## Background

A firm rents out clean-room assembly and inspection cells. It needs an enclosed ball screw slide that carries a camera, gripper or fixture along a level machine bed. Each unit goes from customer to customer, is bolted down again every time, and is now and then driven into its end. The firm will take 800 a year.

## Goals

- Stroke of 800 mm with a 120 kg payload at 500 mm/s.
- Rated screw thrust of 1,276 N; repeatability of ±0.01 mm.
- Static roll moment of 908 N m on the carriage.
- No damage when the full payload runs into either end at full speed with the torque off.
- Air around it stays within ISO 14644-1 class 5 while it runs, with the cell's suction connected.
- It can be greased without being opened. Motor and dust seal can be changed with the slide on its machine.
- Both end limits and a home position are signalled at 24 V, and the user can set them.

## Constraints

- The bed offers a seat 170 mm wide, with M8 screws from below in two rows 120 mm apart at 200 mm pitch, and two 8 mm pins 800 mm apart.
- Payload plates have four M8 holes on 130 x 108 mm and two 8 mm pins 130 mm apart.
- The firm's stock motor is used: 220 V, 750 W, 3,000 rpm, 2.39 N m rated and three times that at peak, 80 mm flange, 70 mm pilot, four screws on a 90 mm circle, shaft 19 x 35 mm.
- Suction comes by a 10 mm tube.
- With fittings and leads: at most 1,450 mm long, 210 mm wide and 130 mm high to the payload's seat.
- At most 32 kg, for two fitters to lift.
- The body is earthed to IEC 60204-1.
- Cost to make, motor included: about 1,200 euros.

## Design

### What the numbers ask for

The payload's weight is mild: 120 kg is 1,177 N, or 294 N on each of four guide blocks when it sits centrally. The 908 N m roll moment sizes the guides and the carriage. The run into the end sizes the stops. Clean air and an 800 mm opening pull against each other, so the seal shapes the whole cross-section.

### One motor, one lead

The motor turns at 3,000 rpm, so a 10 mm lead gives 500 mm/s. At 85% efficiency it gives 2π × 2.39 × 0.85 / 0.010 = 1,276 N. A 5 mm lead stops at 250 mm/s, and a 20 mm lead halves the thrust. Both targets therefore leave only 10 mm, driven one to one.

Laid beside the body, the 80 mm motor would make it 250 mm wide against a limit of 210. It goes in line, where there is length to spare. Its flange puts the screw's axis 41 mm above the mounting face, 1 mm more than the motor's half height. A jaw coupling rated at 17 N m takes the peak of 7.2 N m.

### A screw that must not whirl

The longest free length is 910 mm, from nut to fixed bearings, with the carriage at the far end of its stroke. With a 16.6 mm root, (3.93/0.91)² × 0.0166/4 × 5,120 m/s = 396 rad/s, or 3,780 rpm. That is 26% above running speed. A 16 mm screw with the same balls has a 12.6 mm root and whirls at 2,870 rpm, so 20 mm it is.

Two 7002 angular contact bearings hold the motor end, drawn up by a locknut between two collars. The far end runs in a 6002 that can slide 1 mm in its block. Over 20 K the aluminium base outgrows the steel screw by about 0.2 mm. A rolled C7 screw serves the cost aim: the ±0.01 mm asks for the same place again, not for absolute accuracy.

### Two rails in a light body

On a single 20 mm rail with two blocks, 908 N m would load the ball rows with 908 / 0.020 / 2 = 23 kN per block, more than its dynamic rating of 22.2 kN, which leaves little in hand for shocks. Two rails 92 mm apart bring it down to 908 / 0.092 / 2 = 4.9 kN on each of four blocks.

A steel plate 170 x 20 x 1,120 mm would weigh 30 kg by itself. The base is a hollow 6063-T6 extrusion instead, with side slots for sensors and leads in its profile. Its mounting face, pin hole and pin slot are machined first, and both rail seats are then cut from them in one set-up. The rails thus run true to the customer's pins.

### Closing a slot that the carriage runs through

Bellows fold to perhaps a fifth of the stroke and would add about 300 mm, past the length limit. A steel strip adds none. It is 97 mm wide and 0.15 mm thick, and lies on magnetic strips along an 80 mm slot between two side covers. The carriage's 76 mm neck passes through the slot.

In the carriage two rollers lift the strip by 13 mm, which takes it over the table's deck, and two more press it back. An arch with 44 mm curves stresses it to 200,000 × 0.075 / 44 = 340 MPa, and more where it bends tighter. The strip is therefore hardened 420, which is also magnetic; 304 in its soft state is neither strong enough nor attracted. Suction enters at the end plate, and a 10 mm vent through the saddle joins the spaces on both sides of the carriage.

### The carriage in two halves

The saddle takes the guide blocks and the nut. The table carries the pads and the rollers. They are split so that the blocks' screws can be reached. Roll puts 908 / 0.130 = 6,985 N on each row of payload screws. In the 10 mm deck beside the neck this gives 6,985 × 27 / (128 × 10² / 6) = 88 MPa, about half of what 6063-T6 bears. Of the six M6 between the halves, the three on the lifted side see 908 / (3 × 0.068) = 4.5 kN each. Two 10 mm dowels take yaw, and their holes are held within a 0.02 mm position zone.

### Running into the end

Payload, carriage, screw and rotor hold about 29 J. At its peak thrust of 3.8 kN the drive stops them in 7.6 mm, and its delay adds about 1 mm. The buffers stand 12 mm beyond the stroke. With the torque off, two polyurethane buffers per end squeeze by an estimated 8.8 mm, which means 2 × 29 / 0.0088 = 6.6 kN. The carriage cover has 10.5 mm before it meets a strip clamp. The rear clamp is only 14 mm long for that reason.

### What 800 a year pays for

That volume pays for extrusion dies. Base, side covers, bearing housing, saddle and table are profiles, milled where they fit or must clear something. One die makes both side covers, turned end for end. End plates, support block, bearing cap and clamps are milled from 6061-T6. Collars, pins, posts and rollers are turned. The carriage cover, the sensor flag, the slot nuts and the strip are laser-cut, so they need no press dies.

### Leads that do not move

Nothing electrical rides on the carriage, only a bent steel flag. Three slot sensors sit on the left side slot, and their leads run inside it, behind the slot nuts, to one M12 connector at the motor plate. Motor and encoder have plugs of different size, so they can't be swapped. The earth lead has its own screw, with a toothed washer that cuts through the anodising.

### Building and servicing

Rails, blocks and saddle go on first. The bearing housing follows on two dowels, one in a hole and one in a slot that only squares it. The screw enters from the front, and its locknut is tightened from the rear. Then come the support block, motor plate and motor, the side covers and end plate, and the table. The strip is laid over the lifting rollers, the pressing rollers go in, and the strip is pulled with 15 N while its rear clamp is tightened.

Two nipples on the table's right side feed the nut and the four blocks with the slide shut. The motor comes off to the rear with its half of the coupling. To change the strip, the payload comes off first, because its plate covers the carriage cover.

### Check against the brief

- **Stroke:** met, 800 mm with 12 mm more at each end. As first set, the limit sensors trip 780 mm apart. Slid to 164 and 986 mm from the front they free the whole stroke and trip 11 mm before the buffers, where the drive needs 8.6.
- **Speed and payload:** 500 mm/s with 120 kg, level only, isn't shown yet. The screw then turns at 79% of its whirling speed, just inside the usual 80%, but only if its bearings clamp it fully. Their stiffness has to be worked in. Without a brake a hanging load would run the screw back.
- **Thrust:** not shown: 1,276 N has no margin and rests on an assumed 85% efficiency. The screw's own figure, less bearing drag, is needed; if it is lower, the buyer must be asked for a stronger motor.
- **Repeatability, class 5 air and earth bond:** to be tested. The earth misses IEC 60204-1: an unprotected lead laid by itself needs 4 mm², not 1.5. Lead, lug and the power plug's earth contact, where the lead ends, must change.
- **Roll moment:** to be tested. Guides and deck have room by calculation, but one M5 rail screw may see most of a block's 4.9 kN. Its preload and its 9.5 mm of thread in the base must be worked out first.
- **End impact:** to be tested; 1.7 mm is left between the squeeze and metal, so the buffer's force curve is needed. At the front 6.6 kN also tips the support block from 58 mm above its seat; its foot screws are still to be calculated.
- **Greasing, motor and seal change:** met for access; that grease reaches the nut and all four blocks is to be tested.
- **Signals:** met, three sensors that slide along the slot.
- **Interfaces:** met for motor, tube and the screws of bed and payload plate, and by calculation for the pins. At both places one pin enters a round hole and the other a slot along the line of the pins. On a steel bed 20 K shifts the base by 800 × 20 × 0.0000115 = 0.18 mm between its pins. Two close holes would give way by only about 0.02 mm; the slot, 9 mm long, gives 0.5 mm to each side. The fit, warm and cold, is to be tested. The M8 threads lie bare in 6063-T6 and wear with every refit; steel inserts must be added.
- **Size:** met, about 1,313 mm long over elbow and leads, 189 mm wide over the sensors, 116 mm high, against 1,450, 210 and 130.
- **Mass:** met on an estimate of 25 to 28 kg, against 32.
- **Cost:** not costed; quotes are needed to judge the 1,200 euros. The rolled screw, the shared cover die and the laser-cut pieces serve it.

The weak spots are the strip's length, which is set by hand, and the grease ways, which rely on a film of sealant between bolted faces. Before release the strip's pull and fatigue life must be worked out, and the ways tested at grease-gun pressure.

design.py (build123d, millimetres) builds the pieces and their assembly, and ends with product, the parts list, where each made piece names the folder of its shop programs. Its other words: bodies: what moves as one, the first standing still; joins: how the copies of a body hold; joints: a tree, each at 0 in the pose drawn; flexible: thin and springy; stops: copies that meet at the end of a range; couples: gears, screws, belts and cables; cables: drawn only; order: each copy with the way it comes from, and how far; show: about six seconds of the product at work; stands: false if it is held, hung or bolted down; mounted: what a wall, door or bench holds; bends: pressed aside as the other moves; carries: the load of its use; yearly: how many are made in a year; spec: the ratings, loads, sizes and flows of such a product; drives: what moves each axis; tools: tool points with their payload; unit: two parts of one bought reducer or screw; tolerances: datums, sizes and fits that matter, by piece. Part 1 of 2:

FILE: design.py
"""Dust-free ball screw slide, 170 mm wide, 800 mm stroke, with an in-line 750 W servo motor.

x runs across the body, y from the end plate to the motor, z up from the mounting face.
"""

import math
from collections import namedtuple

from build123d import *


# ---------------------------------------------------------------- kinds of hole
Tapped = namedtuple("Tapped", "d pitch thread drilled")  # depth of the thread and of the drilled hole
Reamed = namedtuple("Reamed", "d reamed drilled")
Drilled = namedtuple("Drilled", "d depth")  # blind, with the drill's point
Clearance = namedtuple("Clearance", "d depth head_d head_depth", defaults=(0, 0))  # with a counterbore
Countersunk = namedtuple("Countersunk", "d depth head_d")
Holes = namedtuple("Holes", "kind way points")  # the mouths look along way
UP, DOWN, FRONT, REAR, LEFT, RIGHT = (0, 0, 1), (0, 0, -1), (0, -1, 0), (0, 1, 0), (-1, 0, 0), (1, 0, 0)
SIDES = (-1, 1)
DRILL_POINT = 140
REAM_STOCK = 0.2
MOUTH = 0.3  # chamfer of tapped and reamed holes
LEAD_IN = 0.5  # chamfer of bores, spigots and shaft ends
STOCK = 0.5  # left on an extrusion where it is milled

# ---------------------------------------------------------------- body
WIDTH, HEIGHT, CORNER_R = 170, 91, 4
HALF = WIDTH / 2
END_PLATE_T, BASE_L, MOTOR_PLATE_T = 12, 1120, 17
BASE_Y = END_PLATE_T
BASE_END = BASE_Y + BASE_L
MOTOR_Y = BASE_END + MOTOR_PLATE_T
AXIS_Z = 41
PLATE_STEP, PLATE_EDGE = 1, 0.4  # the plates are this much smaller than the body all round, and so clear the mounting face
PLATE_X, PLATE_Z = HALF - PLATE_STEP, (PLATE_STEP, HEIGHT - PLATE_STEP)
PORT_X, BASE_PORT_Z, COVER_PORT_Z = 76.5, 10, (70, 83)
PLATE_GRIP = 6  # under the heads of the plate screws
SLOT_Z, SLOT_OPEN, SLOT_H, SLOT_LIP, SLOT_DEPTH = 37.5, 5, 8.5, 1.7, 8.5
NOTCH_DEPTH, NOTCH_R = 6.5, 3.5
BAND_Z, BAND_DEPTH = (14, 29), 1
ELBOW_X, ELBOW_Z = 51, 44

# ---------------------------------------------------------------- axis
# With 120 kg at 500 mm/s the axis holds 29 J, screw and rotor included. The drive stops that in 8.6 (7.6 at peak thrust, 1 for its delay).
# With the torque off, two buffers take it in a squeeze of 8.8, at 6.6 kN; no metal meets before 10.5.
STROKE, LEAD = 800, 10
OVERTRAVEL = 12  # from each end of the stroke to the buffers
CARRIAGE_Y = 954
TRAVEL_REAR = 33
TRAVEL_FRONT = TRAVEL_REAR - STROKE - 2 * OVERTRAVEL

# ---------------------------------------------------------------- guides, size 20
RAIL_X, RAIL_W, RAIL_H, RAIL_Y, RAIL_L = 46, 20, 15, 58, 1020
RAIL_END, RAIL_PITCH, RAIL_HOLES = 30, 60, 17
SEAT_Z = 20
SHOULDER_X, SHOULDER_Z = RAIL_X + RAIL_W / 2, 23.5
BLOCK_W, BLOCK_L, BLOCK_STEEL_L, BLOCK_H, BLOCK_GAP, BLOCK_PATTERN = 44, 78.8, 52, 28, 4.6, 32
BLOCK_Y, BLOCK_PORT_D = 41, 3
BLOCK_TOP = SEAT_Z + BLOCK_H

# ---------------------------------------------------------------- base
FLOOR_Z, SKIN, SEAT_INNER_X = 14.5, 2.5, 35
LEDGE_Z, WALL_TOP, TONGUE_X, SEAM = 44, 58, 82.8, 0.4  # the side covers sit on a tongue, clear of the ledge
COVER_SCREW_X, COVER_SCREW_Y = 77, (119, 308, 563, 818, 1073)
MOUNT_X, MOUNT_Y, MOUNT_PITCH, MOUNT_HOLES = 60, 72, 200, 6
MOUNT_PIN_Y = (172, 972)  # a slot and a hole of 8 H7 locate the slide on its machine, and the rails' shoulders are cut from them
PIN_SLOT_L, PIN_SLOT_W = 9, 8.03  # in base and table; along the line of the pins, so that the second pin only squares and heat can shift it

# ---------------------------------------------------------------- side covers and strip
COVER_INNER_X, COVER_SKIRT, COVER_TOP_T, COVER_GRIP = 70, 2, 2, 7
LIP_X, LIP_T, RECESS_X = 40, 2, 49
MAGNET_W, MAGNET_T = 8, 2
STRIP_W, STRIP_T = 97, 0.15
STRIP_RISE, STRIP_RAMP, STRIP_R = 13, 24, 44  # height, slope and curves of the arch
STRIP_TAIL, STRIP_SET = (12, 9), 3  # past the front and the rear clamp screws; the rear ones stand in slots
TAB_W, TAB_L, TAB_HOLE, TAB_HOLE_Y = 20, 20, 5, 14  # behind the rear clamp screws: a spring balance pulls here with 15 N while they are tightened
CLAMP_L, CLAMP_T, CLAMP_R, CLAMP_SCREW_X = 26, 4, 2, 28.5
CLAMP_Y, REAR_CLAMP_L = (17, 1127), 14  # the one at the motor end is narrow, to leave the carriage its overtravel

# ---------------------------------------------------------------- ball screw and its bearings
SCREW_D, BALL_D, BALL_CIRCLE = 20, 4, 20.6
JOURNAL_D, DRIVE_D = 15, 12
BEARING_D, BEARING_W, INNER_RING_D, OUTER_RING_BORE = 32, 9, 20.4, 21
ABUTMENT_D = 26  # shoulders this wide touch the outer rings only
COLLAR_D, COLLAR_L, COLLAR_PLAY = 20, 6, 0.03
LOCKNUT_D, LOCKNUT_FLATS, LOCKNUT_L, PAD_T, LOCK_SCREW_L = 27, 24, 8, 2, 4
TIP_KEY, TIP_KEY_DEPTH = 6, 6  # a hexagon key in the screw's far end holds it against the locknut's socket
RING_T, RING_GROOVE_D, RING_GROOVE_W = 1, 14.3, 1.1  # DIN 471, 15 x 1
NUT_D, NUT_L, FLANGE_D, FLANGE_FLATS, FLANGE_T, NUT_CIRCLE = 36, 45, 58, 44, 10, 47
NUT_PLAY = 0.2  # the nut centres itself on the screw before its flange is tightened
NUT_PORT_X, NUT_PORT_Z, NUT_PORT_D = 21, 10, 4  # the nut takes its grease through the flange's seat
HUB_D, HUB_L, JAW_GAP, HUB_SCREW_X, HUB_SCREW_SEAT = 40, 17, 16, 14.5, 4

# ---------------------------------------------------------------- bearing housing and support block
TOWER_X, FOOT_X, FOOT_T, FOOT_R = 35, SHOULDER_X - 1, 10, 5.5
KEEL_X, KEEL_Z = 26.5, 15.5
HOUSING_Y = 1046
HOUSING_L = BASE_END - HOUSING_Y
NOSE_X, NOSE_L, NOSE_Z = 23, 33, 64  # the nose stands between the guide blocks and under the buffers
HOUSING_SCREW_Y, HOUSING_DOWEL_Y = (42, 78), 60
DOWEL_SLOT_L, DOWEL_SLOT_W = 7, 6.03  # the left dowel locates the housing; the right one stands in a slot across the body and only squares it
CAP_W, CAP_T, CAP_R, CAP_SPIGOT_L, CAP_BORE, CAP_PATTERN, CAP_PLAY = 42, 5, 4, 2, 21, 31, 0.1
CAP_GAP = 0.4  # the cap bears on the rings, not on the housing, even if both are 0.12 narrow
SEAT_DEPTH = CAP_SPIGOT_L + 2 * BEARING_W - CAP_GAP
NUT_ROOM_D, NUT_ROOM_Y = 36, 23  # takes a deep 24 mm socket from the rear
ROOM_D, ROOM_Y = 44, 34
WINDOW_W, WINDOW_Y, WINDOW_R, WINDOW_Z = 38, (38, 62), 5.5, 48
SPIGOT_D, SPIGOT_L, SPIGOT_PLAY = 50, 4, 0.04
TIE_X = 14  # two screws tie the motor plate to the housing
SUPPORT_T, SUPPORT_SCREW_Y, SUPPORT_SEAT, BEARING_FLOAT = 40, (8, 32), 20, 1
SUPPORT_X = SHOULDER_X - 0.03  # the support block's feet fit between the rails' shoulders
BUFFER_X, BUFFER_Z, BUFFER_D, BUFFER_L, BUFFER_PLATE_T, BUFFER_STUD = 25, 78, 20, 28, 3, 10
FIXED_BEARING_Y = HOUSING_Y + SEAT_DEPTH - 2 * BEARING_W
FAR_BEARING_Y = BASE_Y + SUPPORT_SEAT - BEARING_FLOAT - BEARING_W
LOCKNUT_Y = HOUSING_Y + SEAT_DEPTH + COLLAR_L

# ---------------------------------------------------------------- motor, 80 mm frame
MOTOR_W, MOTOR_FLANGE_T, MOTOR_BODY_L, MOTOR_L = 80, 8, 78, 94
MOTOR_TOP_W, MOTOR_SIDE_H, MOTOR_HOLE, MOTOR_RELIEF = 59, 44, 6.6, 11  # the corners are notched for the screws
PILOT_D, PILOT_L, MOTOR_CIRCLE, SHAFT_D, SHAFT_L = 70, 3, 90, 19, 35
PILOT_DEPTH = PILOT_L + 1
ENCODER_W, HOOD_W, HOOD_L, HOOD_TOP = 63, 32, 28, 43
MOTOR_HUB_Y = MOTOR_Y - SHAFT_L
SCREW_HUB_Y = MOTOR_HUB_Y - JAW_GAP

# ---------------------------------------------------------------- carriage; y counts from its middle
SADDLE_Y, NECK_X, NECK_TOP, WING_T, SADDLE_KEEL_X, SADDLE_KEEL_Z = (-82, 64), 38, 80, 11, 23, 18
WING_X = RAIL_X + BLOCK_W / 2
DATUM_X = (-(RAIL_X - BLOCK_W / 2), RAIL_X - BLOCK_W / 2 - 0.3)  # only the left blocks bear on a shoulder
CORE_D, NUT_BORE_L, VENT_D, VENT_Z = 34, 48, 10, 72.5
NUT_BOSS_Z = 64  # the nut's boss passes under the front buffers; saddle and table meet all four with the ends of their necks
RELIEF_X, RELIEF_Y, RELIEF_Z, RELIEF_R = NOSE_X + 1, 39, NOSE_Z + 1, 8.5  # the saddle's rear end passes over the bearing cap and the housing's nose
TABLE_X, PAD_X, PAD_L, PAD_TOP, PAD_HOLE_X, PAD_HOLE_Y = 75, 52, 128, 116, 65, 54
DECK_Z, DECK_TOP = 92.5, 102.5
TABLE_L, HORN_TOP, HORN_R, BAY_X = 238, 112, 4.5, 54.5  # four horns carry the rollers and the cover
REST_W, REST_Z, REST_T = 2.5, 113, 2  # a lip on each pad backs the cover's edge
TABLE_SCREW_X, TABLE_SCREW_Y, TABLE_DOWEL_X, TABLE_DOWEL_Y = 30, 36, 15, 52  # the dowels carry the yaw moment, and sit deeper in the saddle
TABLE_DOWEL_ZONE = 0.02  # position tolerance of the dowel holes in saddle and table; each pair is reamed in one set-up
ROLLER_D, ROLLER_L, LIFT_Y, PRESS_Y = 12, 106, 72, 112  # the strip runs between the bearing seats
SMALL_BORE, SMALL_D, SMALL_W, ROLLER_RELIEF_D, ROLLER_RELIEF_L = 4, 9, 4, 6.5, 6  # bearing 684
ROLLER_SEAT_D = SMALL_D - 0.07  # a press fit in acetal; the pin's shoulder keeps the bearing in as well
ROLLER_FLOAT = 0.3  # between each pin's shoulder and its bearing; the acetal grows 0.18 in all over 20 K
PIN_D, PIN_PLAY, PIN_HEAD_D, PIN_HEAD_T, PIN_SEAT_D, PIN_SEAT_DEPTH = 5, 0.02, 7, 1.4, 8, 1.5  # the carriage cover shuts the heads in
SHEET_T, BEND_R = 1.5, 1.5  # the carriage cover's sheet
LID_W, LID_L, LID_TOP, LID_Z, LID_GAP, LID_RELIEF, LID_CORNER_GAP = 149, 245, 115, 93, 0.5, 0.5, 0.2
LID_SCREW_Y, LID_SCREW_Z, LID_HOLE = 87, 100.5, 5.5
HORN_X = LID_W / 2 - SHEET_T
PIN_L, PIN_JOURNAL_L = HORN_X - PIN_SEAT_DEPTH - ROLLER_L / 2 - ROLLER_FLOAT, SMALL_W + ROLLER_FLOAT
FLAG_L, FLAG_TOP, FLAG_SHELF_Z, FLAG_SCREW_Y, FLAG_SCREW_Z, FLAG_HOLE = 80, 115, 97.5, 32, 106, 4.5
VANE_W, VANE_X, VANE_Z = 20, 96, 49
FLAG_T, FLAG_R = 2, 2  # the flag's knees are rounded to one thickness
WASHER_SCREW_L = 10.2  # of an M4 x 12, under its two washers
ROLLER_Z = HEIGHT + STRIP_RISE - ROLLER_D / 2  # all four run 1 above the side covers; the pressing ones bear on the arch's foot
ROLLERS = [(y, ROLLER_Z) for y in (-LIFT_Y, LIFT_Y, -PRESS_Y, PRESS_Y)]
POST_L = CARRIAGE_Y + TRAVEL_FRONT - PAD_L / 2 - BUFFER_L - BASE_Y - SUPPORT_T
POST_FLATS, POST_STUD_D, POST_STUD_L, POST_RELIEF_D, POST_RELIEF_L, POST_TIP = 19, 6, 11, 4.6, 2, 0.8
STRIP_FOOT_Y = LIFT_Y + STRIP_RISE / math.tan(math.radians(STRIP_RAMP)) + (2 * STRIP_R + STRIP_T) * math.tan(math.radians(STRIP_RAMP / 2))

# ---------------------------------------------------------------- grease ways in the carriage
# Two nipples on the table's right side are greased with the slide shut: the front one feeds the ball nut, the rear one the four guide
# blocks, by ways of equal length. The grooves are closed by the faces that are bolted to them, with a film of anaerobic sealant.
NIPPLE_Y, NIPPLE_Z, FEED_X = 12, 99, 33
GALLERY_D, GROOVE_W, SEAT_GROOVE_W, GROOVE_DEPTH = 4, 3, 6, 1.5  # the grooves in the blocks' seats are wider, for a cutter that reaches past the keel
DROP_X, DROP_Y, BRANCH_X = 30, 46, 20  # down through the saddle to the blocks
NUT_DROP_Y, NUT_TURN_X, NUT_WAY_D = -32, 15, 4.5
TABLE_GROOVES = [[(FEED_X, -NIPPLE_Y), (NUT_TURN_X, -NIPPLE_Y), (NUT_PORT_X, NUT_DROP_Y)],
                 [(FEED_X, NIPPLE_Y), (NIPPLE_Y, NIPPLE_Y), (0, 0)],
                 [(0, -BLOCK_Y), (0, BLOCK_Y)],
                 *[[(-DROP_X, end * DROP_Y), (-BRANCH_X, end * BLOCK_Y), (BRANCH_X, end * BLOCK_Y), (DROP_X, end * DROP_Y)] for end in SIDES]]
SADDLE_GROOVES = [[(side * DROP_X, end * DROP_Y), (side * RAIL_X, end * BLOCK_Y)] for side in SIDES for end in SIDES]

# ---------------------------------------------------------------- sensors and wiring
# Far limit, home and motor-end limit; the user sets each along the side slot to suit the job. As set here the limits trip 780 apart.
# For the whole stroke they go to 164 and 986: they then trip 1 beyond its ends and 11 before the buffers, and the drive needs 8.6.
SENSOR_Y = (170, 935, 970)
SENSOR_SCREW_Y, SENSOR_EAR_T = 9.5, 3
SLOT_NUT_L, SLOT_NUT_H, SLOT_NUT_T, SLOT_NUT_R = 25, 8, 3, 1.5
RETAINER_Y, RETAINER_L, RETAINER_SQUEEZE = range(260, 1061, 160), 10, 0.5  # they keep the leads in the slot
LANE, WAVE_L = 2.5, 25  # the leads lie above each other, and the far one in waves that give it 15 of slack
SOCKET_X, SOCKET_W, SOCKET_T, SOCKET_FOOT_T, SOCKET_SCREW_Z = -59, 22, 18, 5, 17
Plug = namedtuple("Plug", "d length poles pin_d x")
POWER_PLUG, ENCODER_PLUG, PLUG_Y = Plug(20, 42, 4, 1.5, 74), Plug(16, 36, 6, 0.8, 52), MOTOR_Y + 72  # neither takes the other's lead
EARTH_X, EARTH_Z, TOOTHED_T, LUG_T, LUG_L, LUG_BARREL_D = 60, 62, 0.5, 0.8, 17, 4


def square(width, y, centre_z=AXIS_Z):
    """Four places on a square about the screw's axis, in the plane y."""
    return [(a * width / 2, y, centre_z + b * width / 2) for a, b in ((-1, -1), (1, -1), (1, 1), (-1, 1))]


def rows(x, ys, z):
    """Two rows of places, at -x and +x: up the one and down the other."""
    return [(-x, y, z) for y in ys] + [(x, y, z) for y in reversed(ys)]


# ---------------------------------------------------------------- holes, each in its piece's own coordinates
M4, M5, M6 = Tapped(4, 0.7, 11.5, 14), Tapped(5, 0.8, 12, 15), Tapped(6, 1, 12, 15)
RAIL_SCREW_Y = [RAIL_Y + RAIL_END + k * RAIL_PITCH for k in range(RAIL_HOLES)]
RAIL_BORES = Holes(Clearance(6, RAIL_H, 9.5, 8.5), UP, [(0, y - RAIL_Y, RAIL_H) for y in RAIL_SCREW_Y])
BASE_RAIL_TAPS = Holes(M5, UP, rows(RAIL_X, RAIL_SCREW_Y, SEAT_Z))
BASE_FOOT_TAPS = Holes(M6, UP, rows(RAIL_X, [BASE_Y + y for y in SUPPORT_SCREW_Y] + [HOUSING_Y + y for y in HOUSING_SCREW_Y], SEAT_Z))
BASE_DOWELS = Holes(Reamed(6, 8, 10), UP, rows(RAIL_X, [HOUSING_Y + HOUSING_DOWEL_Y], SEAT_Z))
BASE_COVER_TAPS = Holes(Tapped(6, 1, 11, 13.5), UP, rows(COVER_SCREW_X, COVER_SCREW_Y, WALL_TOP))
BASE_MOUNT_TAPS = Holes(Tapped(8, 1.25, 15, 18), DOWN, rows(MOUNT_X, [MOUNT_Y + k * MOUNT_PITCH for k in range(MOUNT_HOLES)], 0))
BASE_MOUNT_PINS = Holes(Reamed(8, 10, 12), DOWN, [(-MOUNT_X, MOUNT_PIN_Y[1], 0)])
BASE_MOUNT_SLOT = (-MOUNT_X, MOUNT_PIN_Y[0], 0)
BASE_END_TAPS = [Holes(M5, way, rows(PORT_X, [y], BASE_PORT_Z)) for way, y in ((FRONT, BASE_Y), (REAR, BASE_END))]
COVER_BORES = {side: Holes(Clearance(6.6, HEIGHT - WALL_TOP, 11, HEIGHT - WALL_TOP - COVER_GRIP), UP, [(side * COVER_SCREW_X, y, HEIGHT) for y in COVER_SCREW_Y]) for side in SIDES}
COVER_END_TAPS = {side: [Holes(M5, way, [(side * PORT_X, y, z) for z in COVER_PORT_Z]) for way, y in ((FRONT, BASE_Y), (REAR, BASE_END))] for side in SIDES}

PORTS = [(side * PORT_X, z) for side in SIDES for z in (BASE_PORT_Z, *COVER_PORT_Z)[::-side]]
END_PLATE_BORES = Holes(Clearance(5.5, END_PLATE_T, 9.5, END_PLATE_T - PLATE_GRIP), FRONT, [(x, 0, z) for x, z in PORTS])
END_PLATE_PORT = Holes(Tapped(13.157, 1.337, END_PLATE_T, None), FRONT, [(ELBOW_X, 0, ELBOW_Z)])  # G1/4
MOTOR_PLATE_BORES = Holes(Clearance(5.5, MOTOR_PLATE_T, 9.5, MOTOR_PLATE_T - PLATE_GRIP), REAR,
                          [(x, MOTOR_PLATE_T, z) for x, z in PORTS] + rows(TIE_X, [MOTOR_PLATE_T], COVER_PORT_Z[1]))
MOTOR_PLATE_TAPS = Holes(Tapped(6, 1, MOTOR_PLATE_T, None), REAR, square(MOTOR_CIRCLE / math.sqrt(2), MOTOR_PLATE_T))
MOTOR_PLATE_SOCKET_TAPS = Holes(Tapped(4, 0.7, 9, 12), REAR, [(SOCKET_X, MOTOR_PLATE_T, SLOT_Z + s * SOCKET_SCREW_Z) for s in SIDES])
MOTOR_PLATE_EARTH_TAP = Holes(M4, REAR, [(EARTH_X, MOTOR_PLATE_T, EARTH_Z)])  # its thread is left bare

CLAMP_TAP = Tapped(5, 0.8, 13.5, 16)
CLAMP_SINKS = Holes(Countersunk(5.5, CLAMP_T, 11.2), UP, rows(CLAMP_SCREW_X, [0], CLAMP_T))
HOUSING_FOOT_BORES = Holes(Clearance(6.6, FOOT_T), DOWN, rows(RAIL_X, HOUSING_SCREW_Y, SEAT_Z))
HOUSING_DOWELS = Holes(Reamed(6, FOOT_T, None), DOWN, [(-RAIL_X, HOUSING_DOWEL_Y, SEAT_Z)])
HOUSING_SLOT = (RAIL_X, HOUSING_DOWEL_Y, SEAT_Z)
HOUSING_CAP_TAPS = Holes(Tapped(4, 0.7, 9, 12), FRONT, square(CAP_PATTERN, 0))
HOUSING_BUFFER_TAPS = Holes(M6, FRONT, rows(BUFFER_X, [NOSE_L], BUFFER_Z))
HOUSING_KEY_HOLE = Holes(Clearance(6, NOSE_Z - AXIS_Z - NUT_ROOM_D / 2), UP, [(0, LOCKNUT_Y + LOCKNUT_L / 2 - HOUSING_Y, NOSE_Z)])  # to the locknut's set screw
HOUSING_TIE_TAPS = Holes(M5, REAR, rows(TIE_X, [HOUSING_L], COVER_PORT_Z[1]))
HOUSING_CLAMP_TAPS = Holes(CLAMP_TAP, UP, rows(CLAMP_SCREW_X, [CLAMP_Y[1] - HOUSING_Y], HEIGHT))
CAP_SINKS = Holes(Countersunk(4.5, CAP_T, 9), FRONT, square(CAP_PATTERN, -CAP_T, 0))
SUPPORT_FOOT_BORES = Holes(Clearance(6.6, FOOT_T), DOWN, rows(RAIL_X, SUPPORT_SCREW_Y, SEAT_Z))
SUPPORT_POST_TAPS = Holes(Tapped(6, 1, 13, 16), REAR, rows(BUFFER_X, [SUPPORT_T], BUFFER_Z))
SUPPORT_CLAMP_TAPS = Holes(CLAMP_TAP, UP, rows(CLAMP_SCREW_X, [CLAMP_Y[0] - BASE_Y], HEIGHT))
POST_TAP = Holes(M6, UP, [(0, 0, POST_L)])

BLOCK_SCREW_Y = [a * BLOCK_Y + b * BLOCK_PATTERN / 2 for a in SIDES for b in SIDES]
BLOCK_TAPS = Holes(Tapped(5, 0.8, 6.5, 7), UP, rows(BLOCK_PATTERN / 2, [-BLOCK_PATTERN / 2, BLOCK_PATTERN / 2], BLOCK_H))
SADDLE_INNER_BORES = Holes(Clearance(5.5, NECK_TOP - BLOCK_TOP, 9.5, NECK_TOP - BLOCK_TOP - WING_T), UP, rows(RAIL_X - BLOCK_PATTERN / 2, BLOCK_SCREW_Y, NECK_TOP))
SADDLE_OUTER_BORES = Holes(Clearance(5.5, WING_T), UP, rows(RAIL_X + BLOCK_PATTERN / 2, BLOCK_SCREW_Y, BLOCK_TOP + WING_T))
SADDLE_TABLE_TAPS = Holes(Tapped(6, 1, 16, 19), UP, rows(TABLE_SCREW_X, [-TABLE_SCREW_Y, 0, TABLE_SCREW_Y], NECK_TOP))
SADDLE_DOWELS = Holes(Reamed(10, 14, 16), UP, [(s * TABLE_DOWEL_X, -s * TABLE_DOWEL_Y, NECK_TOP) for s in SIDES])
SADDLE_NUT_TAPS = Holes(M6, FRONT, square(NUT_CIRCLE / math.sqrt(2), SADDLE_Y[0]))
SADDLE_BLOCK_DROPS = Holes(Clearance(GALLERY_D, NECK_TOP - BLOCK_TOP), UP, rows(DROP_X, [-DROP_Y, DROP_Y], NECK_TOP))
SADDLE_NUT_DROP = Holes(Drilled(GALLERY_D, NECK_TOP - AXIS_Z - NUT_PORT_Z), UP, [(NUT_PORT_X, NUT_DROP_Y, NECK_TOP)])
SADDLE_NUT_WAY = Holes(Drilled(NUT_WAY_D, NUT_DROP_Y + 1 - SADDLE_Y[0]), FRONT, [(NUT_PORT_X, SADDLE_Y[0], AXIS_Z + NUT_PORT_Z)])
NUT_BORES = Holes(Clearance(6.6, FLANGE_T), FRONT, square(NUT_CIRCLE / math.sqrt(2), -FLANGE_T, 0))
TABLE_BORES = Holes(Clearance(6.6, DECK_TOP - NECK_TOP, 11, 6.5), UP, [(x, y, DECK_TOP) for x, y, z in SADDLE_TABLE_TAPS.points])
TABLE_DOWELS = Holes(Reamed(10, 11, 13), DOWN, SADDLE_DOWELS.points)
TABLE_PAD_TAPS = Holes(Tapped(8, 1.25, 16, 19), UP, rows(PAD_HOLE_X, [-PAD_HOLE_Y, PAD_HOLE_Y], PAD_TOP))
TABLE_PAD_DOWELS = Holes(Reamed(8, 12, 14), UP, [(-PAD_HOLE_X, 0, PAD_TOP)])
TABLE_PAD_SLOT = (PAD_HOLE_X, 0, PAD_TOP)
TABLE_PIN_BORES = {s: Holes(Reamed(PIN_D, HORN_X - PIN_SEAT_DEPTH - BAY_X, None), (s, 0, 0), [(s * (HORN_X - PIN_SEAT_DEPTH), y, z) for y, z in sorted(ROLLERS)]) for s in SIDES}
TABLE_LID_TAPS = {s: Holes(M5, (s, 0, 0), [(s * HORN_X, e * LID_SCREW_Y, LID_SCREW_Z) for e in SIDES]) for s in SIDES}
TABLE_FLAG_TAPS = Holes(M4, LEFT, [(-TABLE_X, e * FLAG_SCREW_Y, FLAG_SCREW_Z) for e in SIDES])
TABLE_NIPPLE_TAPS = Holes(Tapped(6, 1, 7, 9), RIGHT, [(TABLE_X, e * NIPPLE_Y, NIPPLE_Z) for e in SIDES])
TABLE_GALLERIES = Holes(Drilled(GALLERY_D, TABLE_X - FEED_X + 2), RIGHT, TABLE_NIPPLE_TAPS.points)
TABLE_FEEDS = Holes(Drilled(GROOVE_W, NIPPLE_Z - NECK_TOP), DOWN, [(FEED_X, e * NIPPLE_Y, NECK_TOP) for e in SIDES])
PIN_TAP = Holes(Tapped(3, 0.5, 5, 7), UP, [(0, 0, PIN_L + PIN_HEAD_T)])
SLOT_NUT_TAPS = Holes(Tapped(3, 0.5, SLOT_NUT_T, None), UP, [(s * SENSOR_SCREW_Y, 0, SLOT_NUT_T) for s in SIDES])


# ---------------------------------------------------------------- sections: corners (x, z) or (x, z, radius)
def flipped(corners):
    return [(-x, *rest) for x, *rest in reversed(corners)]


def both(half):
    """A symmetric outline from its right half."""
    return half + flipped(half)


SLOT_LOW, SLOT_HIGH = SLOT_Z - SLOT_H / 2, SLOT_Z + SLOT_H / 2
BASE_SECTION = both([
    (38, 1), (39.5, -STOCK), (HALF, -STOCK, 2.5),
    (HALF, BAND_Z[0]), (HALF - BAND_DEPTH, BAND_Z[0] + BAND_DEPTH), (HALF - BAND_DEPTH, BAND_Z[1] - BAND_DEPTH), (HALF, BAND_Z[1]),
    (HALF, SLOT_Z - SLOT_OPEN / 2), (HALF - SLOT_LIP, SLOT_Z - SLOT_OPEN / 2), (HALF - SLOT_LIP, SLOT_LOW), (HALF - SLOT_DEPTH, SLOT_LOW, 0.5),
    (HALF - SLOT_DEPTH, SLOT_HIGH, 0.5), (HALF - SLOT_LIP, SLOT_HIGH), (HALF - SLOT_LIP, SLOT_Z + SLOT_OPEN / 2), (HALF, SLOT_Z + SLOT_OPEN / 2),
    (HALF, LEDGE_Z), (TONGUE_X, LEDGE_Z), (TONGUE_X, WALL_TOP, 1), (71, WALL_TOP, 1), (71, 45, 2), (74, 42, 2), (74, 31, 3), (70, SHOULDER_Z, 2),
    (SHOULDER_X - STOCK, SHOULDER_Z), (SHOULDER_X - STOCK, SEAT_Z + STOCK), (SEAT_INNER_X + STOCK, SEAT_Z + STOCK), (29.5, FLOOR_Z, 3)])
BASE_VOIDS = [[(SKIN / 2, 1 + SKIN, 2), (40.5, 1 + SKIN, 2), (40.5, 17.5, 2), (36, 17.5, 2), (30.5, FLOOR_Z - SKIN, 4), (SKIN / 2, FLOOR_Z - SKIN, 2)],
              [(67, 3, 1.5), (71.5, 3, 1.5), (71.5, 15, 3), (81.5, 15, 1.5), (81.5, SLOT_LOW - SKIN, 1.5), (76.5, SLOT_LOW - SKIN, 1.5), (71.5, 21, 3), (67, 21, 1.5)]]
BASE_VOIDS += [flipped(void) for void in BASE_VOIDS]

COVER_SECTION = [
    (HALF, LEDGE_Z + SEAM), (HALF, HEIGHT, CORNER_R), (RECESS_X, HEIGHT), (RECESS_X, HEIGHT - MAGNET_T), (LIP_X, HEIGHT - MAGNET_T),
    (LIP_X, HEIGHT - MAGNET_T - LIP_T, 1), (RECESS_X + 1, HEIGHT - MAGNET_T - LIP_T, 2), (RECESS_X + 3, HEIGHT - COVER_TOP_T, 2),
    (COVER_INNER_X, HEIGHT - COVER_TOP_T, 3), (COVER_INNER_X, WALL_TOP, 1), (HALF - COVER_SKIRT, WALL_TOP, 0.5), (HALF - COVER_SKIRT, LEDGE_Z + SEAM)]
PORT_D, PORT_SLIT, PORT_ROOM = 4.2, 2.1, (11, 4.2)  # two screw ports open into one small room

NOTCH = [(PLATE_X, SLOT_LOW), (HALF - NOTCH_DEPTH, SLOT_LOW, NOTCH_R), (HALF - NOTCH_DEPTH, SLOT_HIGH, NOTCH_R), (PLATE_X, SLOT_HIGH)]
PLATE_OUTLINE = both([(PLATE_X, z, CORNER_R) for z in PLATE_Z])
NOTCHED_OUTLINE = both([PLATE_OUTLINE[0], *NOTCH, PLATE_OUTLINE[1]])
SUPPORT_OUTLINE = both([(SUPPORT_X, SEAT_Z, 1), (SUPPORT_X, SEAT_Z + FOOT_T, 1), (TOWER_X, SEAT_Z + FOOT_T, FOOT_R), (TOWER_X, HEIGHT, 2)])
HOUSING_SECTION = both([(KEEL_X, KEEL_Z, 2), (KEEL_X, SEAT_Z - STOCK), (FOOT_X, SEAT_Z - STOCK, 1.5), (FOOT_X, SEAT_Z + FOOT_T, 1),
                        (TOWER_X, SEAT_Z + FOOT_T, FOOT_R), (TOWER_X, HEIGHT + STOCK, 2)])
HOUSING_VOIDS = [[(25.5, 33, 3), (32, 33, 3), (32, 71, 3), (25.5, 71, 3)]]
HOUSING_VOIDS += [flipped(void) for void in HOUSING_VOIDS]
SADDLE_SECTION = both([(SADDLE_KEEL_X, SADDLE_KEEL_Z, 2), (SADDLE_KEEL_X, BLOCK_TOP - 5.5), (-DATUM_X[0] + STOCK, BLOCK_TOP - 4), (-DATUM_X[0] + STOCK, BLOCK_TOP - STOCK),
                       (WING_X, BLOCK_TOP - STOCK), (WING_X, BLOCK_TOP + WING_T, 1), (NECK_X, BLOCK_TOP + WING_T, 4), (NECK_X, NECK_TOP + STOCK, 1.5)])
SADDLE_RELIEF = both([(RELIEF_X, SADDLE_Y[1] + RELIEF_R), (RELIEF_X, RELIEF_Y, RELIEF_R)])  # seen from above
TABLE_SECTION = both([(NECK_X, NECK_TOP - STOCK, 1.5), (NECK_X, DECK_Z, 1), (TABLE_X, DECK_Z), (TABLE_X, PAD_TOP + STOCK), (PAD_X, PAD_TOP + STOCK),
                      (PAD_X, REST_Z), (PAD_X - REST_W, REST_Z), (PAD_X - REST_W, REST_Z - REST_T), (PAD_X, REST_Z - REST_T - REST_W), (PAD_X, DECK_TOP, 1)])


# ---------------------------------------------------------------- helpers
def outline(corners, plane=Plane.XZ):
    """A closed sketch through the corners, rounded where they give a radius."""
    with BuildSketch() as sketch:
        Polygon(*[c[:2] for c in corners], align=None)
        for x, y, radius in (c for c in corners if len(c) == 3):
            fillet(sketch.vertices().sort_by_distance((x, y, 0))[0], radius)
    return plane * sketch.sketch


def turned(corners):
    """A solid of revolution about z, from corners (radius, z)."""
    with BuildPart() as part:
        revolve(outline(corners), Axis.Z)
    return part.part


def tap_drill(kind):
    return round(kind.d - kind.pitch, 1)


def hole(kind):
    """What one hole takes away; its mouth is at z = 0."""
    r = kind.d / 2
    if isinstance(kind, Clearance):
        head = [(kind.head_d / 2, 0), (kind.head_d / 2, -kind.head_depth), (r, -kind.head_depth)] if kind.head_d else [(r, 0)]
        return turned([(0, 0), *head, (r, -kind.depth - STOCK), (0, -kind.depth - STOCK)])
    if isinstance(kind, Countersunk):
        return turned([(0, 0), (kind.head_d / 2, 0), (r, r - kind.head_d / 2), (r, -kind.depth), (0, -kind.depth)])
    if isinstance(kind, Drilled):
        return turned([(0, 0), (r, 0), (r, -kind.depth), (0, -kind.depth - r / math.tan(math.radians(DRILL_POINT / 2)))])
    core, depth = (tap_drill(kind) / 2, kind.thread) if isinstance(kind, Tapped) else (r - REAM_STOCK / 2, kind.reamed)
    if kind.drilled is None:
        end = [(0, -depth)]
    else:
        end = [(core, -depth), (core, -kind.drilled), (0, -kind.drilled - core / math.tan(math.radians(DRILL_POINT / 2)))]
    return turned([(0, 0), (r + MOUTH, 0), (r, -MOUTH), (r, -depth), *end])


def at(point, way=UP):
    """A place whose z looks along way."""
    return Location(Plane(origin=point, z_dir=way))


def drill(*patterns):
    """Cuts patterns of holes in the part that is being built."""
    for kind, way, points in patterns:
        tool = hole(kind)
        with Locations(*[at(p, way) for p in points]):
            add(tool, mode=Mode.SUBTRACT)


def block(xs, ys, zs, mode=Mode.ADD):
    """Adds or cuts a box between the given coordinates."""
    with Locations(tuple((a + b) / 2 for a, b in (xs, ys, zs))):
        Box(*[abs(b - a) for a, b in (xs, ys, zs)], mode=mode)


def rod(d, length, point, way, mode=Mode.ADD):
    """Adds or cuts a cylinder that starts at point and runs along way."""
    with Locations(at(point, way)):
        Cylinder(d / 2, length, align=(Align.CENTER, Align.CENTER, Align.MIN), mode=mode)


def bore(d, depth, point, way):
    """Cuts a flat-bottomed bore with a lead-in; its mouth at point looks along way."""
    tool = turned([(0, 0), (d / 2 + LEAD_IN, 0), (d / 2, -LEAD_IN), (d / 2, -depth), (0, -depth)])
    with Locations(at(point, way)):
        add(tool, mode=Mode.SUBTRACT)


def cut_grooves(paths, width, z):
    """Cuts grease grooves along paths (x, y) in a face that looks down at the height z."""
    with BuildSketch() as sketch:
        for path in paths:
            for a, b in zip(path, path[1:]):
                SlotCenterPoint((Vector(a) + Vector(b)) / 2, b, width)
    extrude(Plane.XY.offset(z) * sketch.sketch, GROOVE_DEPTH, dir=UP, mode=Mode.SUBTRACT)


def ring(inner, outer, length):
    with BuildPart() as part:
        rod(outer, length, (0, 0, 0), UP)
        rod(inner, length, (0, 0, 0), UP, Mode.SUBTRACT)
    return part.part


# ---------------------------------------------------------------- made pieces: body
def make_base():
    with BuildPart() as base:
        start = Plane.XZ.offset(-BASE_Y)
        extrude(outline(BASE_SECTION, start), BASE_L, dir=REAR)
        for void in BASE_VOIDS:
            extrude(outline(void, start), BASE_L, dir=REAR, mode=Mode.SUBTRACT)
        # milled: the mounting face, and the rail seats with their shoulders
        block((-HALF, HALF), (BASE_Y, BASE_END), (-STOCK, 0), Mode.SUBTRACT)
        block((-SHOULDER_X, SHOULDER_X), (BASE_Y, BASE_END), (SEAT_Z, SHOULDER_Z), Mode.SUBTRACT)
        # the front pin's slot, with its lead-in
        with BuildSketch(Plane(origin=BASE_MOUNT_SLOT)):
            SlotOverall(PIN_SLOT_L, PIN_SLOT_W, rotation=90)
        extrude(amount=BASE_MOUNT_PINS.kind.reamed, mode=Mode.SUBTRACT)
        chamfer(base.edges(Select.LAST).group_by(Axis.Z)[0], MOUTH)
        drill(BASE_RAIL_TAPS, BASE_FOOT_TAPS, BASE_DOWELS, BASE_COVER_TAPS, BASE_MOUNT_TAPS, BASE_MOUNT_PINS, *BASE_END_TAPS)
    return base.part


def cover_section(side):
    """The side covers' extrusion, in x and z."""
    middle = sum(COVER_PORT_Z) / 2
    with BuildSketch() as section:
        add(outline(COVER_SECTION if side > 0 else flipped(COVER_SECTION), Plane.XY))
        with Locations(*[(side * PORT_X, z) for z in COVER_PORT_Z]):
            Circle(PORT_D / 2, mode=Mode.SUBTRACT)
        with Locations((side * PORT_X, middle)):
            Rectangle(PORT_SLIT, COVER_PORT_Z[1] - COVER_PORT_Z[0], mode=Mode.SUBTRACT)
        with Locations((side * (COVER_INNER_X + HALF) / 2, middle)):
            RectangleRounded(*PORT_ROOM, 1.5, mode=Mode.SUBTRACT)
    return section.sketch


def make_right_cover():
    section = Plane.XZ.offset(-BASE_Y) * cover_section(1)
    with BuildPart() as cover:
        extrude(section, BASE_L, dir=REAR)
        drill(COVER_BORES[1], *COVER_END_TAPS[1])
    return cover.part


def make_left_cover():
    right = make_right_cover()
    with BuildPart() as cover:
        add(right)
        mirror(about=Plane.YZ, mode=Mode.REPLACE)
    return cover.part


def plate_blank(thickness):
    """The outline that both end plates share, with the notches that continue the side slots."""
    with BuildPart() as plate:
        extrude(outline(NOTCHED_OUTLINE), thickness, dir=REAR)
        chamfer([edge for face in plate.faces().filter_by(Axis.Y) for edge in face.edges()], PLATE_EDGE)
    return plate.part


def make_end_plate():
    blank = plate_blank(END_PLATE_T)
    with BuildPart() as plate:
        add(blank)
        drill(END_PLATE_BORES, END_PLATE_PORT)
    return plate.part


def make_motor_plate():
    blank = plate_blank(MOTOR_PLATE_T)
    with BuildPart() as plate:
        add(blank)
        bore(PILOT_D, PILOT_DEPTH, (0, MOTOR_PLATE_T, AXIS_Z), REAR)  # 80 mm servo flange: pilot 70 h7, four M6 on 90
        bore(SPIGOT_D, MOTOR_PLATE_T, (0, 0, AXIS_Z), FRONT)
        drill(MOTOR_PLATE_BORES, MOTOR_PLATE_TAPS, MOTOR_PLATE_SOCKET_TAPS, MOTOR_PLATE_EARTH_TAP)
    return plate.part


def clamp_bar(length):
    with BuildPart() as clamp:
        with BuildSketch():
            RectangleRounded(STRIP_W, length, CLAMP_R)
        extrude(amount=CLAMP_T)
        chamfer([edge for face in clamp.faces().filter_by(Axis.Z) for edge in face.edges()], PLATE_EDGE)
        drill(CLAMP_SINKS)
    return clamp.part


def make_strip_clamp():
    return clamp_bar(CLAMP_L)


def make_rear_clamp():
    return clamp_bar(REAR_CLAMP_L)


def strip_plan(front, rear):
    """The strip from above, with its tab; front and rear are the places of the clamp screws."""
    return both([(STRIP_W / 2, front - STRIP_TAIL[0]), (STRIP_W / 2, rear + STRIP_TAIL[1], 2), (TAB_W / 2, rear + STRIP_TAIL[1], 2), (TAB_W / 2, rear + TAB_L, 5)])


def make_sealing_strip():
    """A flat, springy strip, drawn as it lies: arched over the carriage's rollers. y counts from the carriage's middle."""
    lean = math.tan(math.radians(STRIP_RAMP / 2))
    front, rear = (y - CARRIAGE_Y for y in CLAMP_Y)
    ends = (front - STRIP_TAIL[0], rear + TAB_L)

    def skin(z, foot_r, crest_r):
        half = [(LIFT_Y + crest_r * lean, z + STRIP_RISE, crest_r), (STRIP_FOOT_Y - foot_r * lean, z, foot_r)]
        return [(ends[0], z), *flipped(half), *half, (ends[1], z)]

    side = skin(0, STRIP_R + STRIP_T, STRIP_R) + skin(STRIP_T, STRIP_R, STRIP_R + STRIP_T)[::-1]
    with BuildPart() as strip:
        extrude(outline(side, Plane.YZ), STRIP_W / 2, both=True)
        extrude(outline(strip_plan(front, rear), Plane.XY), 2 * STRIP_RISE, both=True, mode=Mode.INTERSECT)
        with BuildSketch():
            with Locations(*rows(CLAMP_SCREW_X, [front], 0)):
                Circle(CLAMP_SINKS.kind.d / 2)
            with Locations(*rows(CLAMP_SCREW_X, [rear], 0)):
                SlotCenterToCenter(2 * STRIP_SET, CLAMP_SINKS.kind.d, rotation=90)
            with Locations((0, rear + TAB_HOLE_Y)):
                Circle(TAB_HOLE / 2)
        extrude(amount=STRIP_T, mode=Mode.SUBTRACT)
    return strip.part


def make_slot_nut():
    with BuildPart() as nut:
        with BuildSketch():
            RectangleRounded(SLOT_NUT_L, SLOT_NUT_H, SLOT_NUT_R)
        extrude(amount=SLOT_NUT_T)
        drill(SLOT_NUT_TAPS)
    return nut.part


# ---------------------------------------------------------------- made pieces: screw supports
def make_bearing_housing():
    """Holds the fixed bearings in its nose, houses the coupling, and carries the rear buffers and the rear clamp."""
    spigot_r = (SPIGOT_D - SPIGOT_PLAY) / 2
    spigot = turned([(0, 0), (spigot_r, 0), (spigot_r, SPIGOT_L - LEAD_IN), (spigot_r - LEAD_IN, SPIGOT_L), (0, SPIGOT_L)])
    with BuildPart() as housing:
        extrude(outline(HOUSING_SECTION), HOUSING_L, dir=REAR)
        for void in HOUSING_VOIDS:
            extrude(outline(void), HOUSING_L, dir=REAR, mode=Mode.SUBTRACT)
        with Locations(at((0, HOUSING_L, AXIS_Z), REAR)):
            add(spigot)
        block((-FOOT_X, FOOT_X), (0, HOUSING_L), (HEIGHT, HEIGHT + STOCK), Mode.SUBTRACT)
        for side in SIDES:
            block((side * (KEEL_X + STOCK), side * FOOT_X), (0, HOUSING_L), (KEEL_Z, SEAT_Z), Mode.SUBTRACT)
            block((side * NOSE_X, side * FOOT_X), (0, NOSE_L), (KEEL_Z, HEIGHT), Mode.SUBTRACT)
        block((-NOSE_X, NOSE_X), (0, NOSE_L), (NOSE_Z, HEIGHT), Mode.SUBTRACT)
        rod(ABUTMENT_D, HOUSING_L, (0, 0, AXIS_Z), REAR, Mode.SUBTRACT)
        bore(BEARING_D, SEAT_DEPTH, (0, 0, AXIS_Z), FRONT)  # bearings 7002: 32 H7
        bore(ROOM_D, HOUSING_L + SPIGOT_L - ROOM_Y, (0, HOUSING_L + SPIGOT_L, AXIS_Z), REAR)
        rod(NUT_ROOM_D, ROOM_Y - NUT_ROOM_Y, (0, NUT_ROOM_Y, AXIS_Z), REAR, Mode.SUBTRACT)
        # a window to the coupling's clamp screw
        with BuildSketch(Plane.XY.offset(WINDOW_Z)):
            with Locations((0, sum(WINDOW_Y) / 2)):
                RectangleRounded(WINDOW_W, WINDOW_Y[1] - WINDOW_Y[0], WINDOW_R)
        extrude(amount=HEIGHT - WINDOW_Z, mode=Mode.SUBTRACT)
        # the right dowel's slot, with its lead-in
        with BuildSketch(Plane(origin=HOUSING_SLOT)):
            SlotOverall(DOWEL_SLOT_L, DOWEL_SLOT_W)
        extrude(amount=FOOT_T, mode=Mode.SUBTRACT)
        chamfer(housing.edges(Select.LAST).group_by(Axis.Z)[0], MOUTH)
        drill(HOUSING_FOOT_BORES, HOUSING_DOWELS, HOUSING_CAP_TAPS, HOUSING_BUFFER_TAPS, HOUSING_KEY_HOLE, HOUSING_TIE_TAPS, HOUSING_CLAMP_TAPS)
    return housing.part


def make_bearing_cap():
    """Its spigot clamps the outer rings of the fixed bearings."""
    with BuildPart() as cap:
        with BuildSketch(Plane.XZ):
            RectangleRounded(CAP_W, CAP_W, CAP_R)
        extrude(amount=CAP_T)
        rod(BEARING_D - CAP_PLAY, CAP_SPIGOT_L, (0, 0, 0), REAR)
        chamfer(cap.edges().group_by(Axis.Y)[-1], MOUTH)
        rod(ABUTMENT_D, CAP_SPIGOT_L, (0, 0, 0), REAR, Mode.SUBTRACT)
        rod(CAP_BORE, CAP_T, (0, 0, 0), FRONT, Mode.SUBTRACT)
        drill(CAP_SINKS)
    return cap.part


def make_support_block():
    """The far bearing floats in its bore. It takes the front buffers' load, and the front strip clamp is screwed to its top."""
    with BuildPart() as support:
        extrude(outline(SUPPORT_OUTLINE), SUPPORT_T, dir=REAR)
        chamfer(support.faces().sort_by(Axis.Y)[-1].edges(), LEAD_IN)
        rod(ABUTMENT_D, SUPPORT_T, (0, 0, AXIS_Z), REAR, Mode.SUBTRACT)
        bore(BEARING_D, SUPPORT_SEAT, (0, 0, AXIS_Z), FRONT)  # bearing 6002: 32 H7
        drill(SUPPORT_FOOT_BORES, SUPPORT_POST_TAPS, SUPPORT_CLAMP_TAPS)
    return support.part


def make_collar():
    inner, outer = (JOURNAL_D + COLLAR_PLAY) / 2, COLLAR_D / 2
    with BuildPart() as collar:
        rod(2 * outer, COLLAR_L, (0, 0, 0), UP)
        rod(2 * inner, COLLAR_L, (0, 0, 0), UP, Mode.SUBTRACT)
        chamfer(collar.edges().filter_by(GeomType.CIRCLE), MOUTH)
    return collar.part


def make_buffer_post():
    r, relief = POST_STUD_D / 2, POST_RELIEF_D / 2
    stud = turned([(0, 0), (relief, 0), (relief, -POST_RELIEF_L), (r, -POST_RELIEF_L), (r, POST_TIP - POST_STUD_L), (r - POST_TIP, -POST_STUD_L), (0, -POST_STUD_L)])
    with BuildPart() as post:
        with BuildSketch():
            RegularPolygon(POST_FLATS / 2, 6, major_radius=False)
        extrude(amount=POST_L)
        add(stud)
        drill(POST_TAP)
    return post.part


# ---------------------------------------------------------------- made pieces: carriage
def make_saddle():
    front, rear = SADDLE_Y
    with BuildPart() as saddle:
        extrude(outline(SADDLE_SECTION, Plane.XZ.offset(-front)), rear - front, dir=REAR)
        rod(CORE_D, rear - front, (0, front, AXIS_Z), REAR, Mode.SUBTRACT)
        rod(VENT_D, rear - front, (0, front, VENT_Z), REAR, Mode.SUBTRACT)
        # milled: the table's seat, and the blocks' seats with their shoulders, whose lower edges are bevelled as a lead-in
        block((-NECK_X, NECK_X), SADDLE_Y, (NECK_TOP, NECK_TOP + STOCK), Mode.SUBTRACT)
        for side, datum in zip(SIDES, DATUM_X):
            block((datum, side * WING_X), SADDLE_Y, (SADDLE_KEEL_Z, BLOCK_TOP), Mode.SUBTRACT)
        # room for the front buffers, and for the bearing cap and the housing's nose
        block((-NECK_X, NECK_X), (front, -PAD_L / 2), (NUT_BOSS_Z, NECK_TOP), Mode.SUBTRACT)
        block((-WING_X, WING_X), (RELIEF_Y, rear), (SADDLE_KEEL_Z, BLOCK_TOP), Mode.SUBTRACT)
        extrude(outline(SADDLE_RELIEF, Plane.XY.offset(BLOCK_TOP)), RELIEF_Z - BLOCK_TOP, dir=UP, mode=Mode.SUBTRACT)
        bore(NUT_D + NUT_PLAY, NUT_BORE_L, (0, front, AXIS_Z), FRONT)  # ball nut 2010: body 36, four M6 on 47
        drill(SADDLE_INNER_BORES, SADDLE_OUTER_BORES, SADDLE_TABLE_TAPS, SADDLE_DOWELS, SADDLE_NUT_TAPS)
        drill(SADDLE_BLOCK_DROPS, SADDLE_NUT_DROP, SADDLE_NUT_WAY)
        cut_grooves(SADDLE_GROOVES, SEAT_GROOVE_W, BLOCK_TOP)
    return saddle.part


def table_bay(end):
    """The opening between two horns, in which a lifting and a pressing roller lie."""
    return both([(BAY_X, end * TABLE_L), (BAY_X, end * PAD_L / 2, HORN_R)])

def make_table():
    whole = (-TABLE_L / 2, TABLE_L / 2)
    with BuildPart() as table:
        extrude(outline(TABLE_SECTION), TABLE_L / 2, both=True)
        block((-TABLE_X, TABLE_X), whole, (PAD_TOP, PAD_TOP + STOCK), Mode.SUBTRACT)
        block((-NECK_X, NECK_X), whole, (NECK_TOP - STOCK, NECK_TOP), Mode.SUBTRACT)
        for end in SIDES:
            horns = (end * PAD_L / 2, end * TABLE_L / 2)
            extrude(outline(table_bay(end), Plane.XY.offset(NECK_TOP)), PAD_TOP - NECK_TOP, dir=UP, mode=Mode.SUBTRACT)
            block((-TABLE_X, TABLE_X), horns, (HORN_TOP, PAD_TOP), Mode.SUBTRACT)
            for side in SIDES:
                block((side * HORN_X, side * TABLE_X), horns, (DECK_Z, PAD_TOP), Mode.SUBTRACT)
        # the slot for the payload plate's right pin, with its lead-in
        with BuildSketch(Plane(origin=TABLE_PAD_SLOT)):
            SlotOverall(PIN_SLOT_L, PIN_SLOT_W)
        extrude(amount=-TABLE_PAD_DOWELS.kind.reamed, mode=Mode.SUBTRACT)
        chamfer(table.edges(Select.LAST).group_by(Axis.Z)[-1], MOUTH)
        drill(TABLE_BORES, TABLE_DOWELS, TABLE_PAD_TAPS, TABLE_PAD_DOWELS, TABLE_FLAG_TAPS, *TABLE_PIN_BORES.values(), *TABLE_LID_TAPS.values())
        for kind, way, points in TABLE_PIN_BORES.values():
            for point in points:
                rod(PIN_SEAT_D, PIN_SEAT_DEPTH, point, way, Mode.SUBTRACT)
        drill(TABLE_NIPPLE_TAPS, TABLE_GALLERIES, TABLE_FEEDS)
        cut_grooves(TABLE_GROOVES, GROOVE_W, NECK_TOP)
    return table.part


def make_roller():
    with BuildPart() as roller:
        Cylinder(ROLLER_D / 2, ROLLER_L)
        chamfer(roller.edges().filter_by(GeomType.CIRCLE), MOUTH)
        seat = turned([(0, 0), (ROLLER_SEAT_D / 2 + MOUTH, 0), (ROLLER_SEAT_D / 2, -MOUTH), (ROLLER_SEAT_D / 2, -SMALL_W), (ROLLER_RELIEF_D / 2, -SMALL_W),
                       (ROLLER_RELIEF_D / 2, -ROLLER_RELIEF_L), (0, -ROLLER_RELIEF_L - ROLLER_RELIEF_D / 2 / math.tan(math.radians(DRILL_POINT / 2)))])
        with Locations(at((0, 0, ROLLER_L / 2), UP), at((0, 0, -ROLLER_L / 2), DOWN)):
            add(seat, mode=Mode.SUBTRACT)
    return roller.part


def make_roller_pin():
    """A stub axle. Its head seats in the table, which leaves the roller's bearing free to float on the journal. An M3 screw draws it out."""
    r, journal, head, top = (PIN_D - PIN_PLAY) / 2, (SMALL_BORE - PIN_PLAY) / 2, PIN_HEAD_D / 2, PIN_L + PIN_HEAD_T
    with BuildPart() as pin:
        revolve(outline([(0, -PIN_JOURNAL_L), (journal - MOUTH, -PIN_JOURNAL_L), (journal, MOUTH - PIN_JOURNAL_L), (journal, 0), (r, 0), (r, PIN_L),
                         (head, PIN_L), (head, top - MOUTH), (head - MOUTH, top), (0, top)]), Axis.Z)
        drill(PIN_TAP)
    return pin.part


def flange_section(outer, flat):
    """A flange of the carriage cover with its bend, from where the top is still flat."""
    inner, under = outer - SHEET_T, LID_TOP - SHEET_T
    return [(flat, LID_TOP), (outer, LID_TOP, BEND_R + SHEET_T), (outer, LID_Z), (inner, LID_Z), (inner, under, BEND_R), (flat, under)]


def make_carriage_cover():
    x, y, bend = LID_W / 2, LID_L / 2, BEND_R + SHEET_T
    top_x, top_y = x - bend - LID_RELIEF, y - bend - LID_RELIEF
    pad_x, pad_y = PAD_X - LID_GAP, PAD_L / 2 + LID_GAP
    skirt = (LID_Z, LID_TOP - bend)
    with BuildPart() as cover:
        with BuildSketch(Plane.XY.offset(LID_TOP - SHEET_T)):
            Rectangle(2 * top_x, 2 * top_y)
            with Locations((-x, 0), (x, 0)):
                Rectangle(2 * (x - pad_x), 2 * pad_y, mode=Mode.SUBTRACT)
        extrude(amount=SHEET_T)
        for end in SIDES:
            section = flange_section(y, top_y)
            extrude(outline(section if end > 0 else flipped(section), Plane.YZ), top_x, both=True)
            block((-HORN_X + LID_CORNER_GAP, HORN_X - LID_CORNER_GAP), (end * (y - SHEET_T), end * y), skirt)
            for side in SIDES:
                section = flange_section(x, top_x)
                extrude(outline(section if side > 0 else flipped(section), Plane.XZ.offset(-end * pad_y)), top_y - pad_y, dir=(0, end, 0))
                block((side * HORN_X, side * x), (end * pad_y, end * (y - SHEET_T - LID_CORNER_GAP)), skirt)
                rod(LID_HOLE, SHEET_T, (side * HORN_X, end * LID_SCREW_Y, LID_SCREW_Z), (side, 0, 0), Mode.SUBTRACT)
    return cover.part


def make_sensor_flag():
    back, face, under = -TABLE_X, -TABLE_X - FLAG_T, FLAG_SHELF_Z - FLAG_T
    with BuildPart() as flag:
        extrude(outline([(back, FLAG_TOP), (back, under, FLAG_R + FLAG_T), (FLAG_T - VANE_X, under, FLAG_R), (FLAG_T - VANE_X, VANE_Z),
                         (-VANE_X, VANE_Z), (-VANE_X, FLAG_SHELF_Z, FLAG_R + FLAG_T), (face, FLAG_SHELF_Z, FLAG_R), (face, FLAG_TOP)]), VANE_W / 2, both=True)
        extrude(outline(both([(FLAG_L / 2, FLAG_SHELF_Z + FLAG_R + LID_RELIEF, 1), (FLAG_L / 2, FLAG_TOP, 1)]), Plane.YZ.offset(back)), FLAG_T, dir=LEFT)
        for point in TABLE_FLAG_TAPS.points:
            rod(FLAG_HOLE, FLAG_T, point, LEFT, Mode.SUBTRACT)
    return flag.part


# ---------------------------------------------------------------- bought pieces: guides and screw
def rail_section(play=0):
    x = RAIL_W / 2 + play
    return both([(x - 0.5, -play), (x, 0.5), (x, 4.5), (x - 2.5, 7), (x - 2.5, 9), (x, 11.5), (x, RAIL_H + play - 1.5), (x - 1.5, RAIL_H + play)])


def make_rail():
    with BuildPart() as rail:
        extrude(outline(rail_section()), RAIL_L, dir=REAR)
        drill(RAIL_BORES)
    return rail.part


def make_guide_block():
    """A steel body between two end caps with seals."""
    x = BLOCK_W / 2
    with BuildPart() as guide:
        extrude(outline(both([(x, BLOCK_GAP), (x, BLOCK_H - 0.5), (x - 0.5, BLOCK_H)])), BLOCK_STEEL_L / 2, both=True)
        extrude(outline(both([(x - 0.5, BLOCK_GAP), (x - 0.5, BLOCK_H - 1, 3)])), BLOCK_L / 2, both=True)
        extrude(outline(rail_section(0.05)), BLOCK_L / 2, both=True, mode=Mode.SUBTRACT)
        drill(BLOCK_TAPS)
        rod(BLOCK_PORT_D, BLOCK_H, (0, 0, 0), UP, Mode.SUBTRACT)
    return guide.part


def make_grease_nipple():
    with BuildPart() as nipple:
        revolve(outline([(0, -4.5), (3, -4.5), (3, 2.5), (2, 4), (2, 5), (3, 6.5, 1), (1.8, 8.5), (0, 8.5)]), Axis.Z)
        with BuildSketch():
            RegularPolygon(3.5, 6, major_radius=False)
        extrude(amount=2.5)
    return nipple.part


SCREW_TIP_Y, THREAD_Y = FAR_BEARING_Y - 4, (FAR_BEARING_Y + BEARING_W, FIXED_BEARING_Y - COLLAR_L)
DRIVE_Y = SCREW_HUB_Y - HUB_L - 0.5
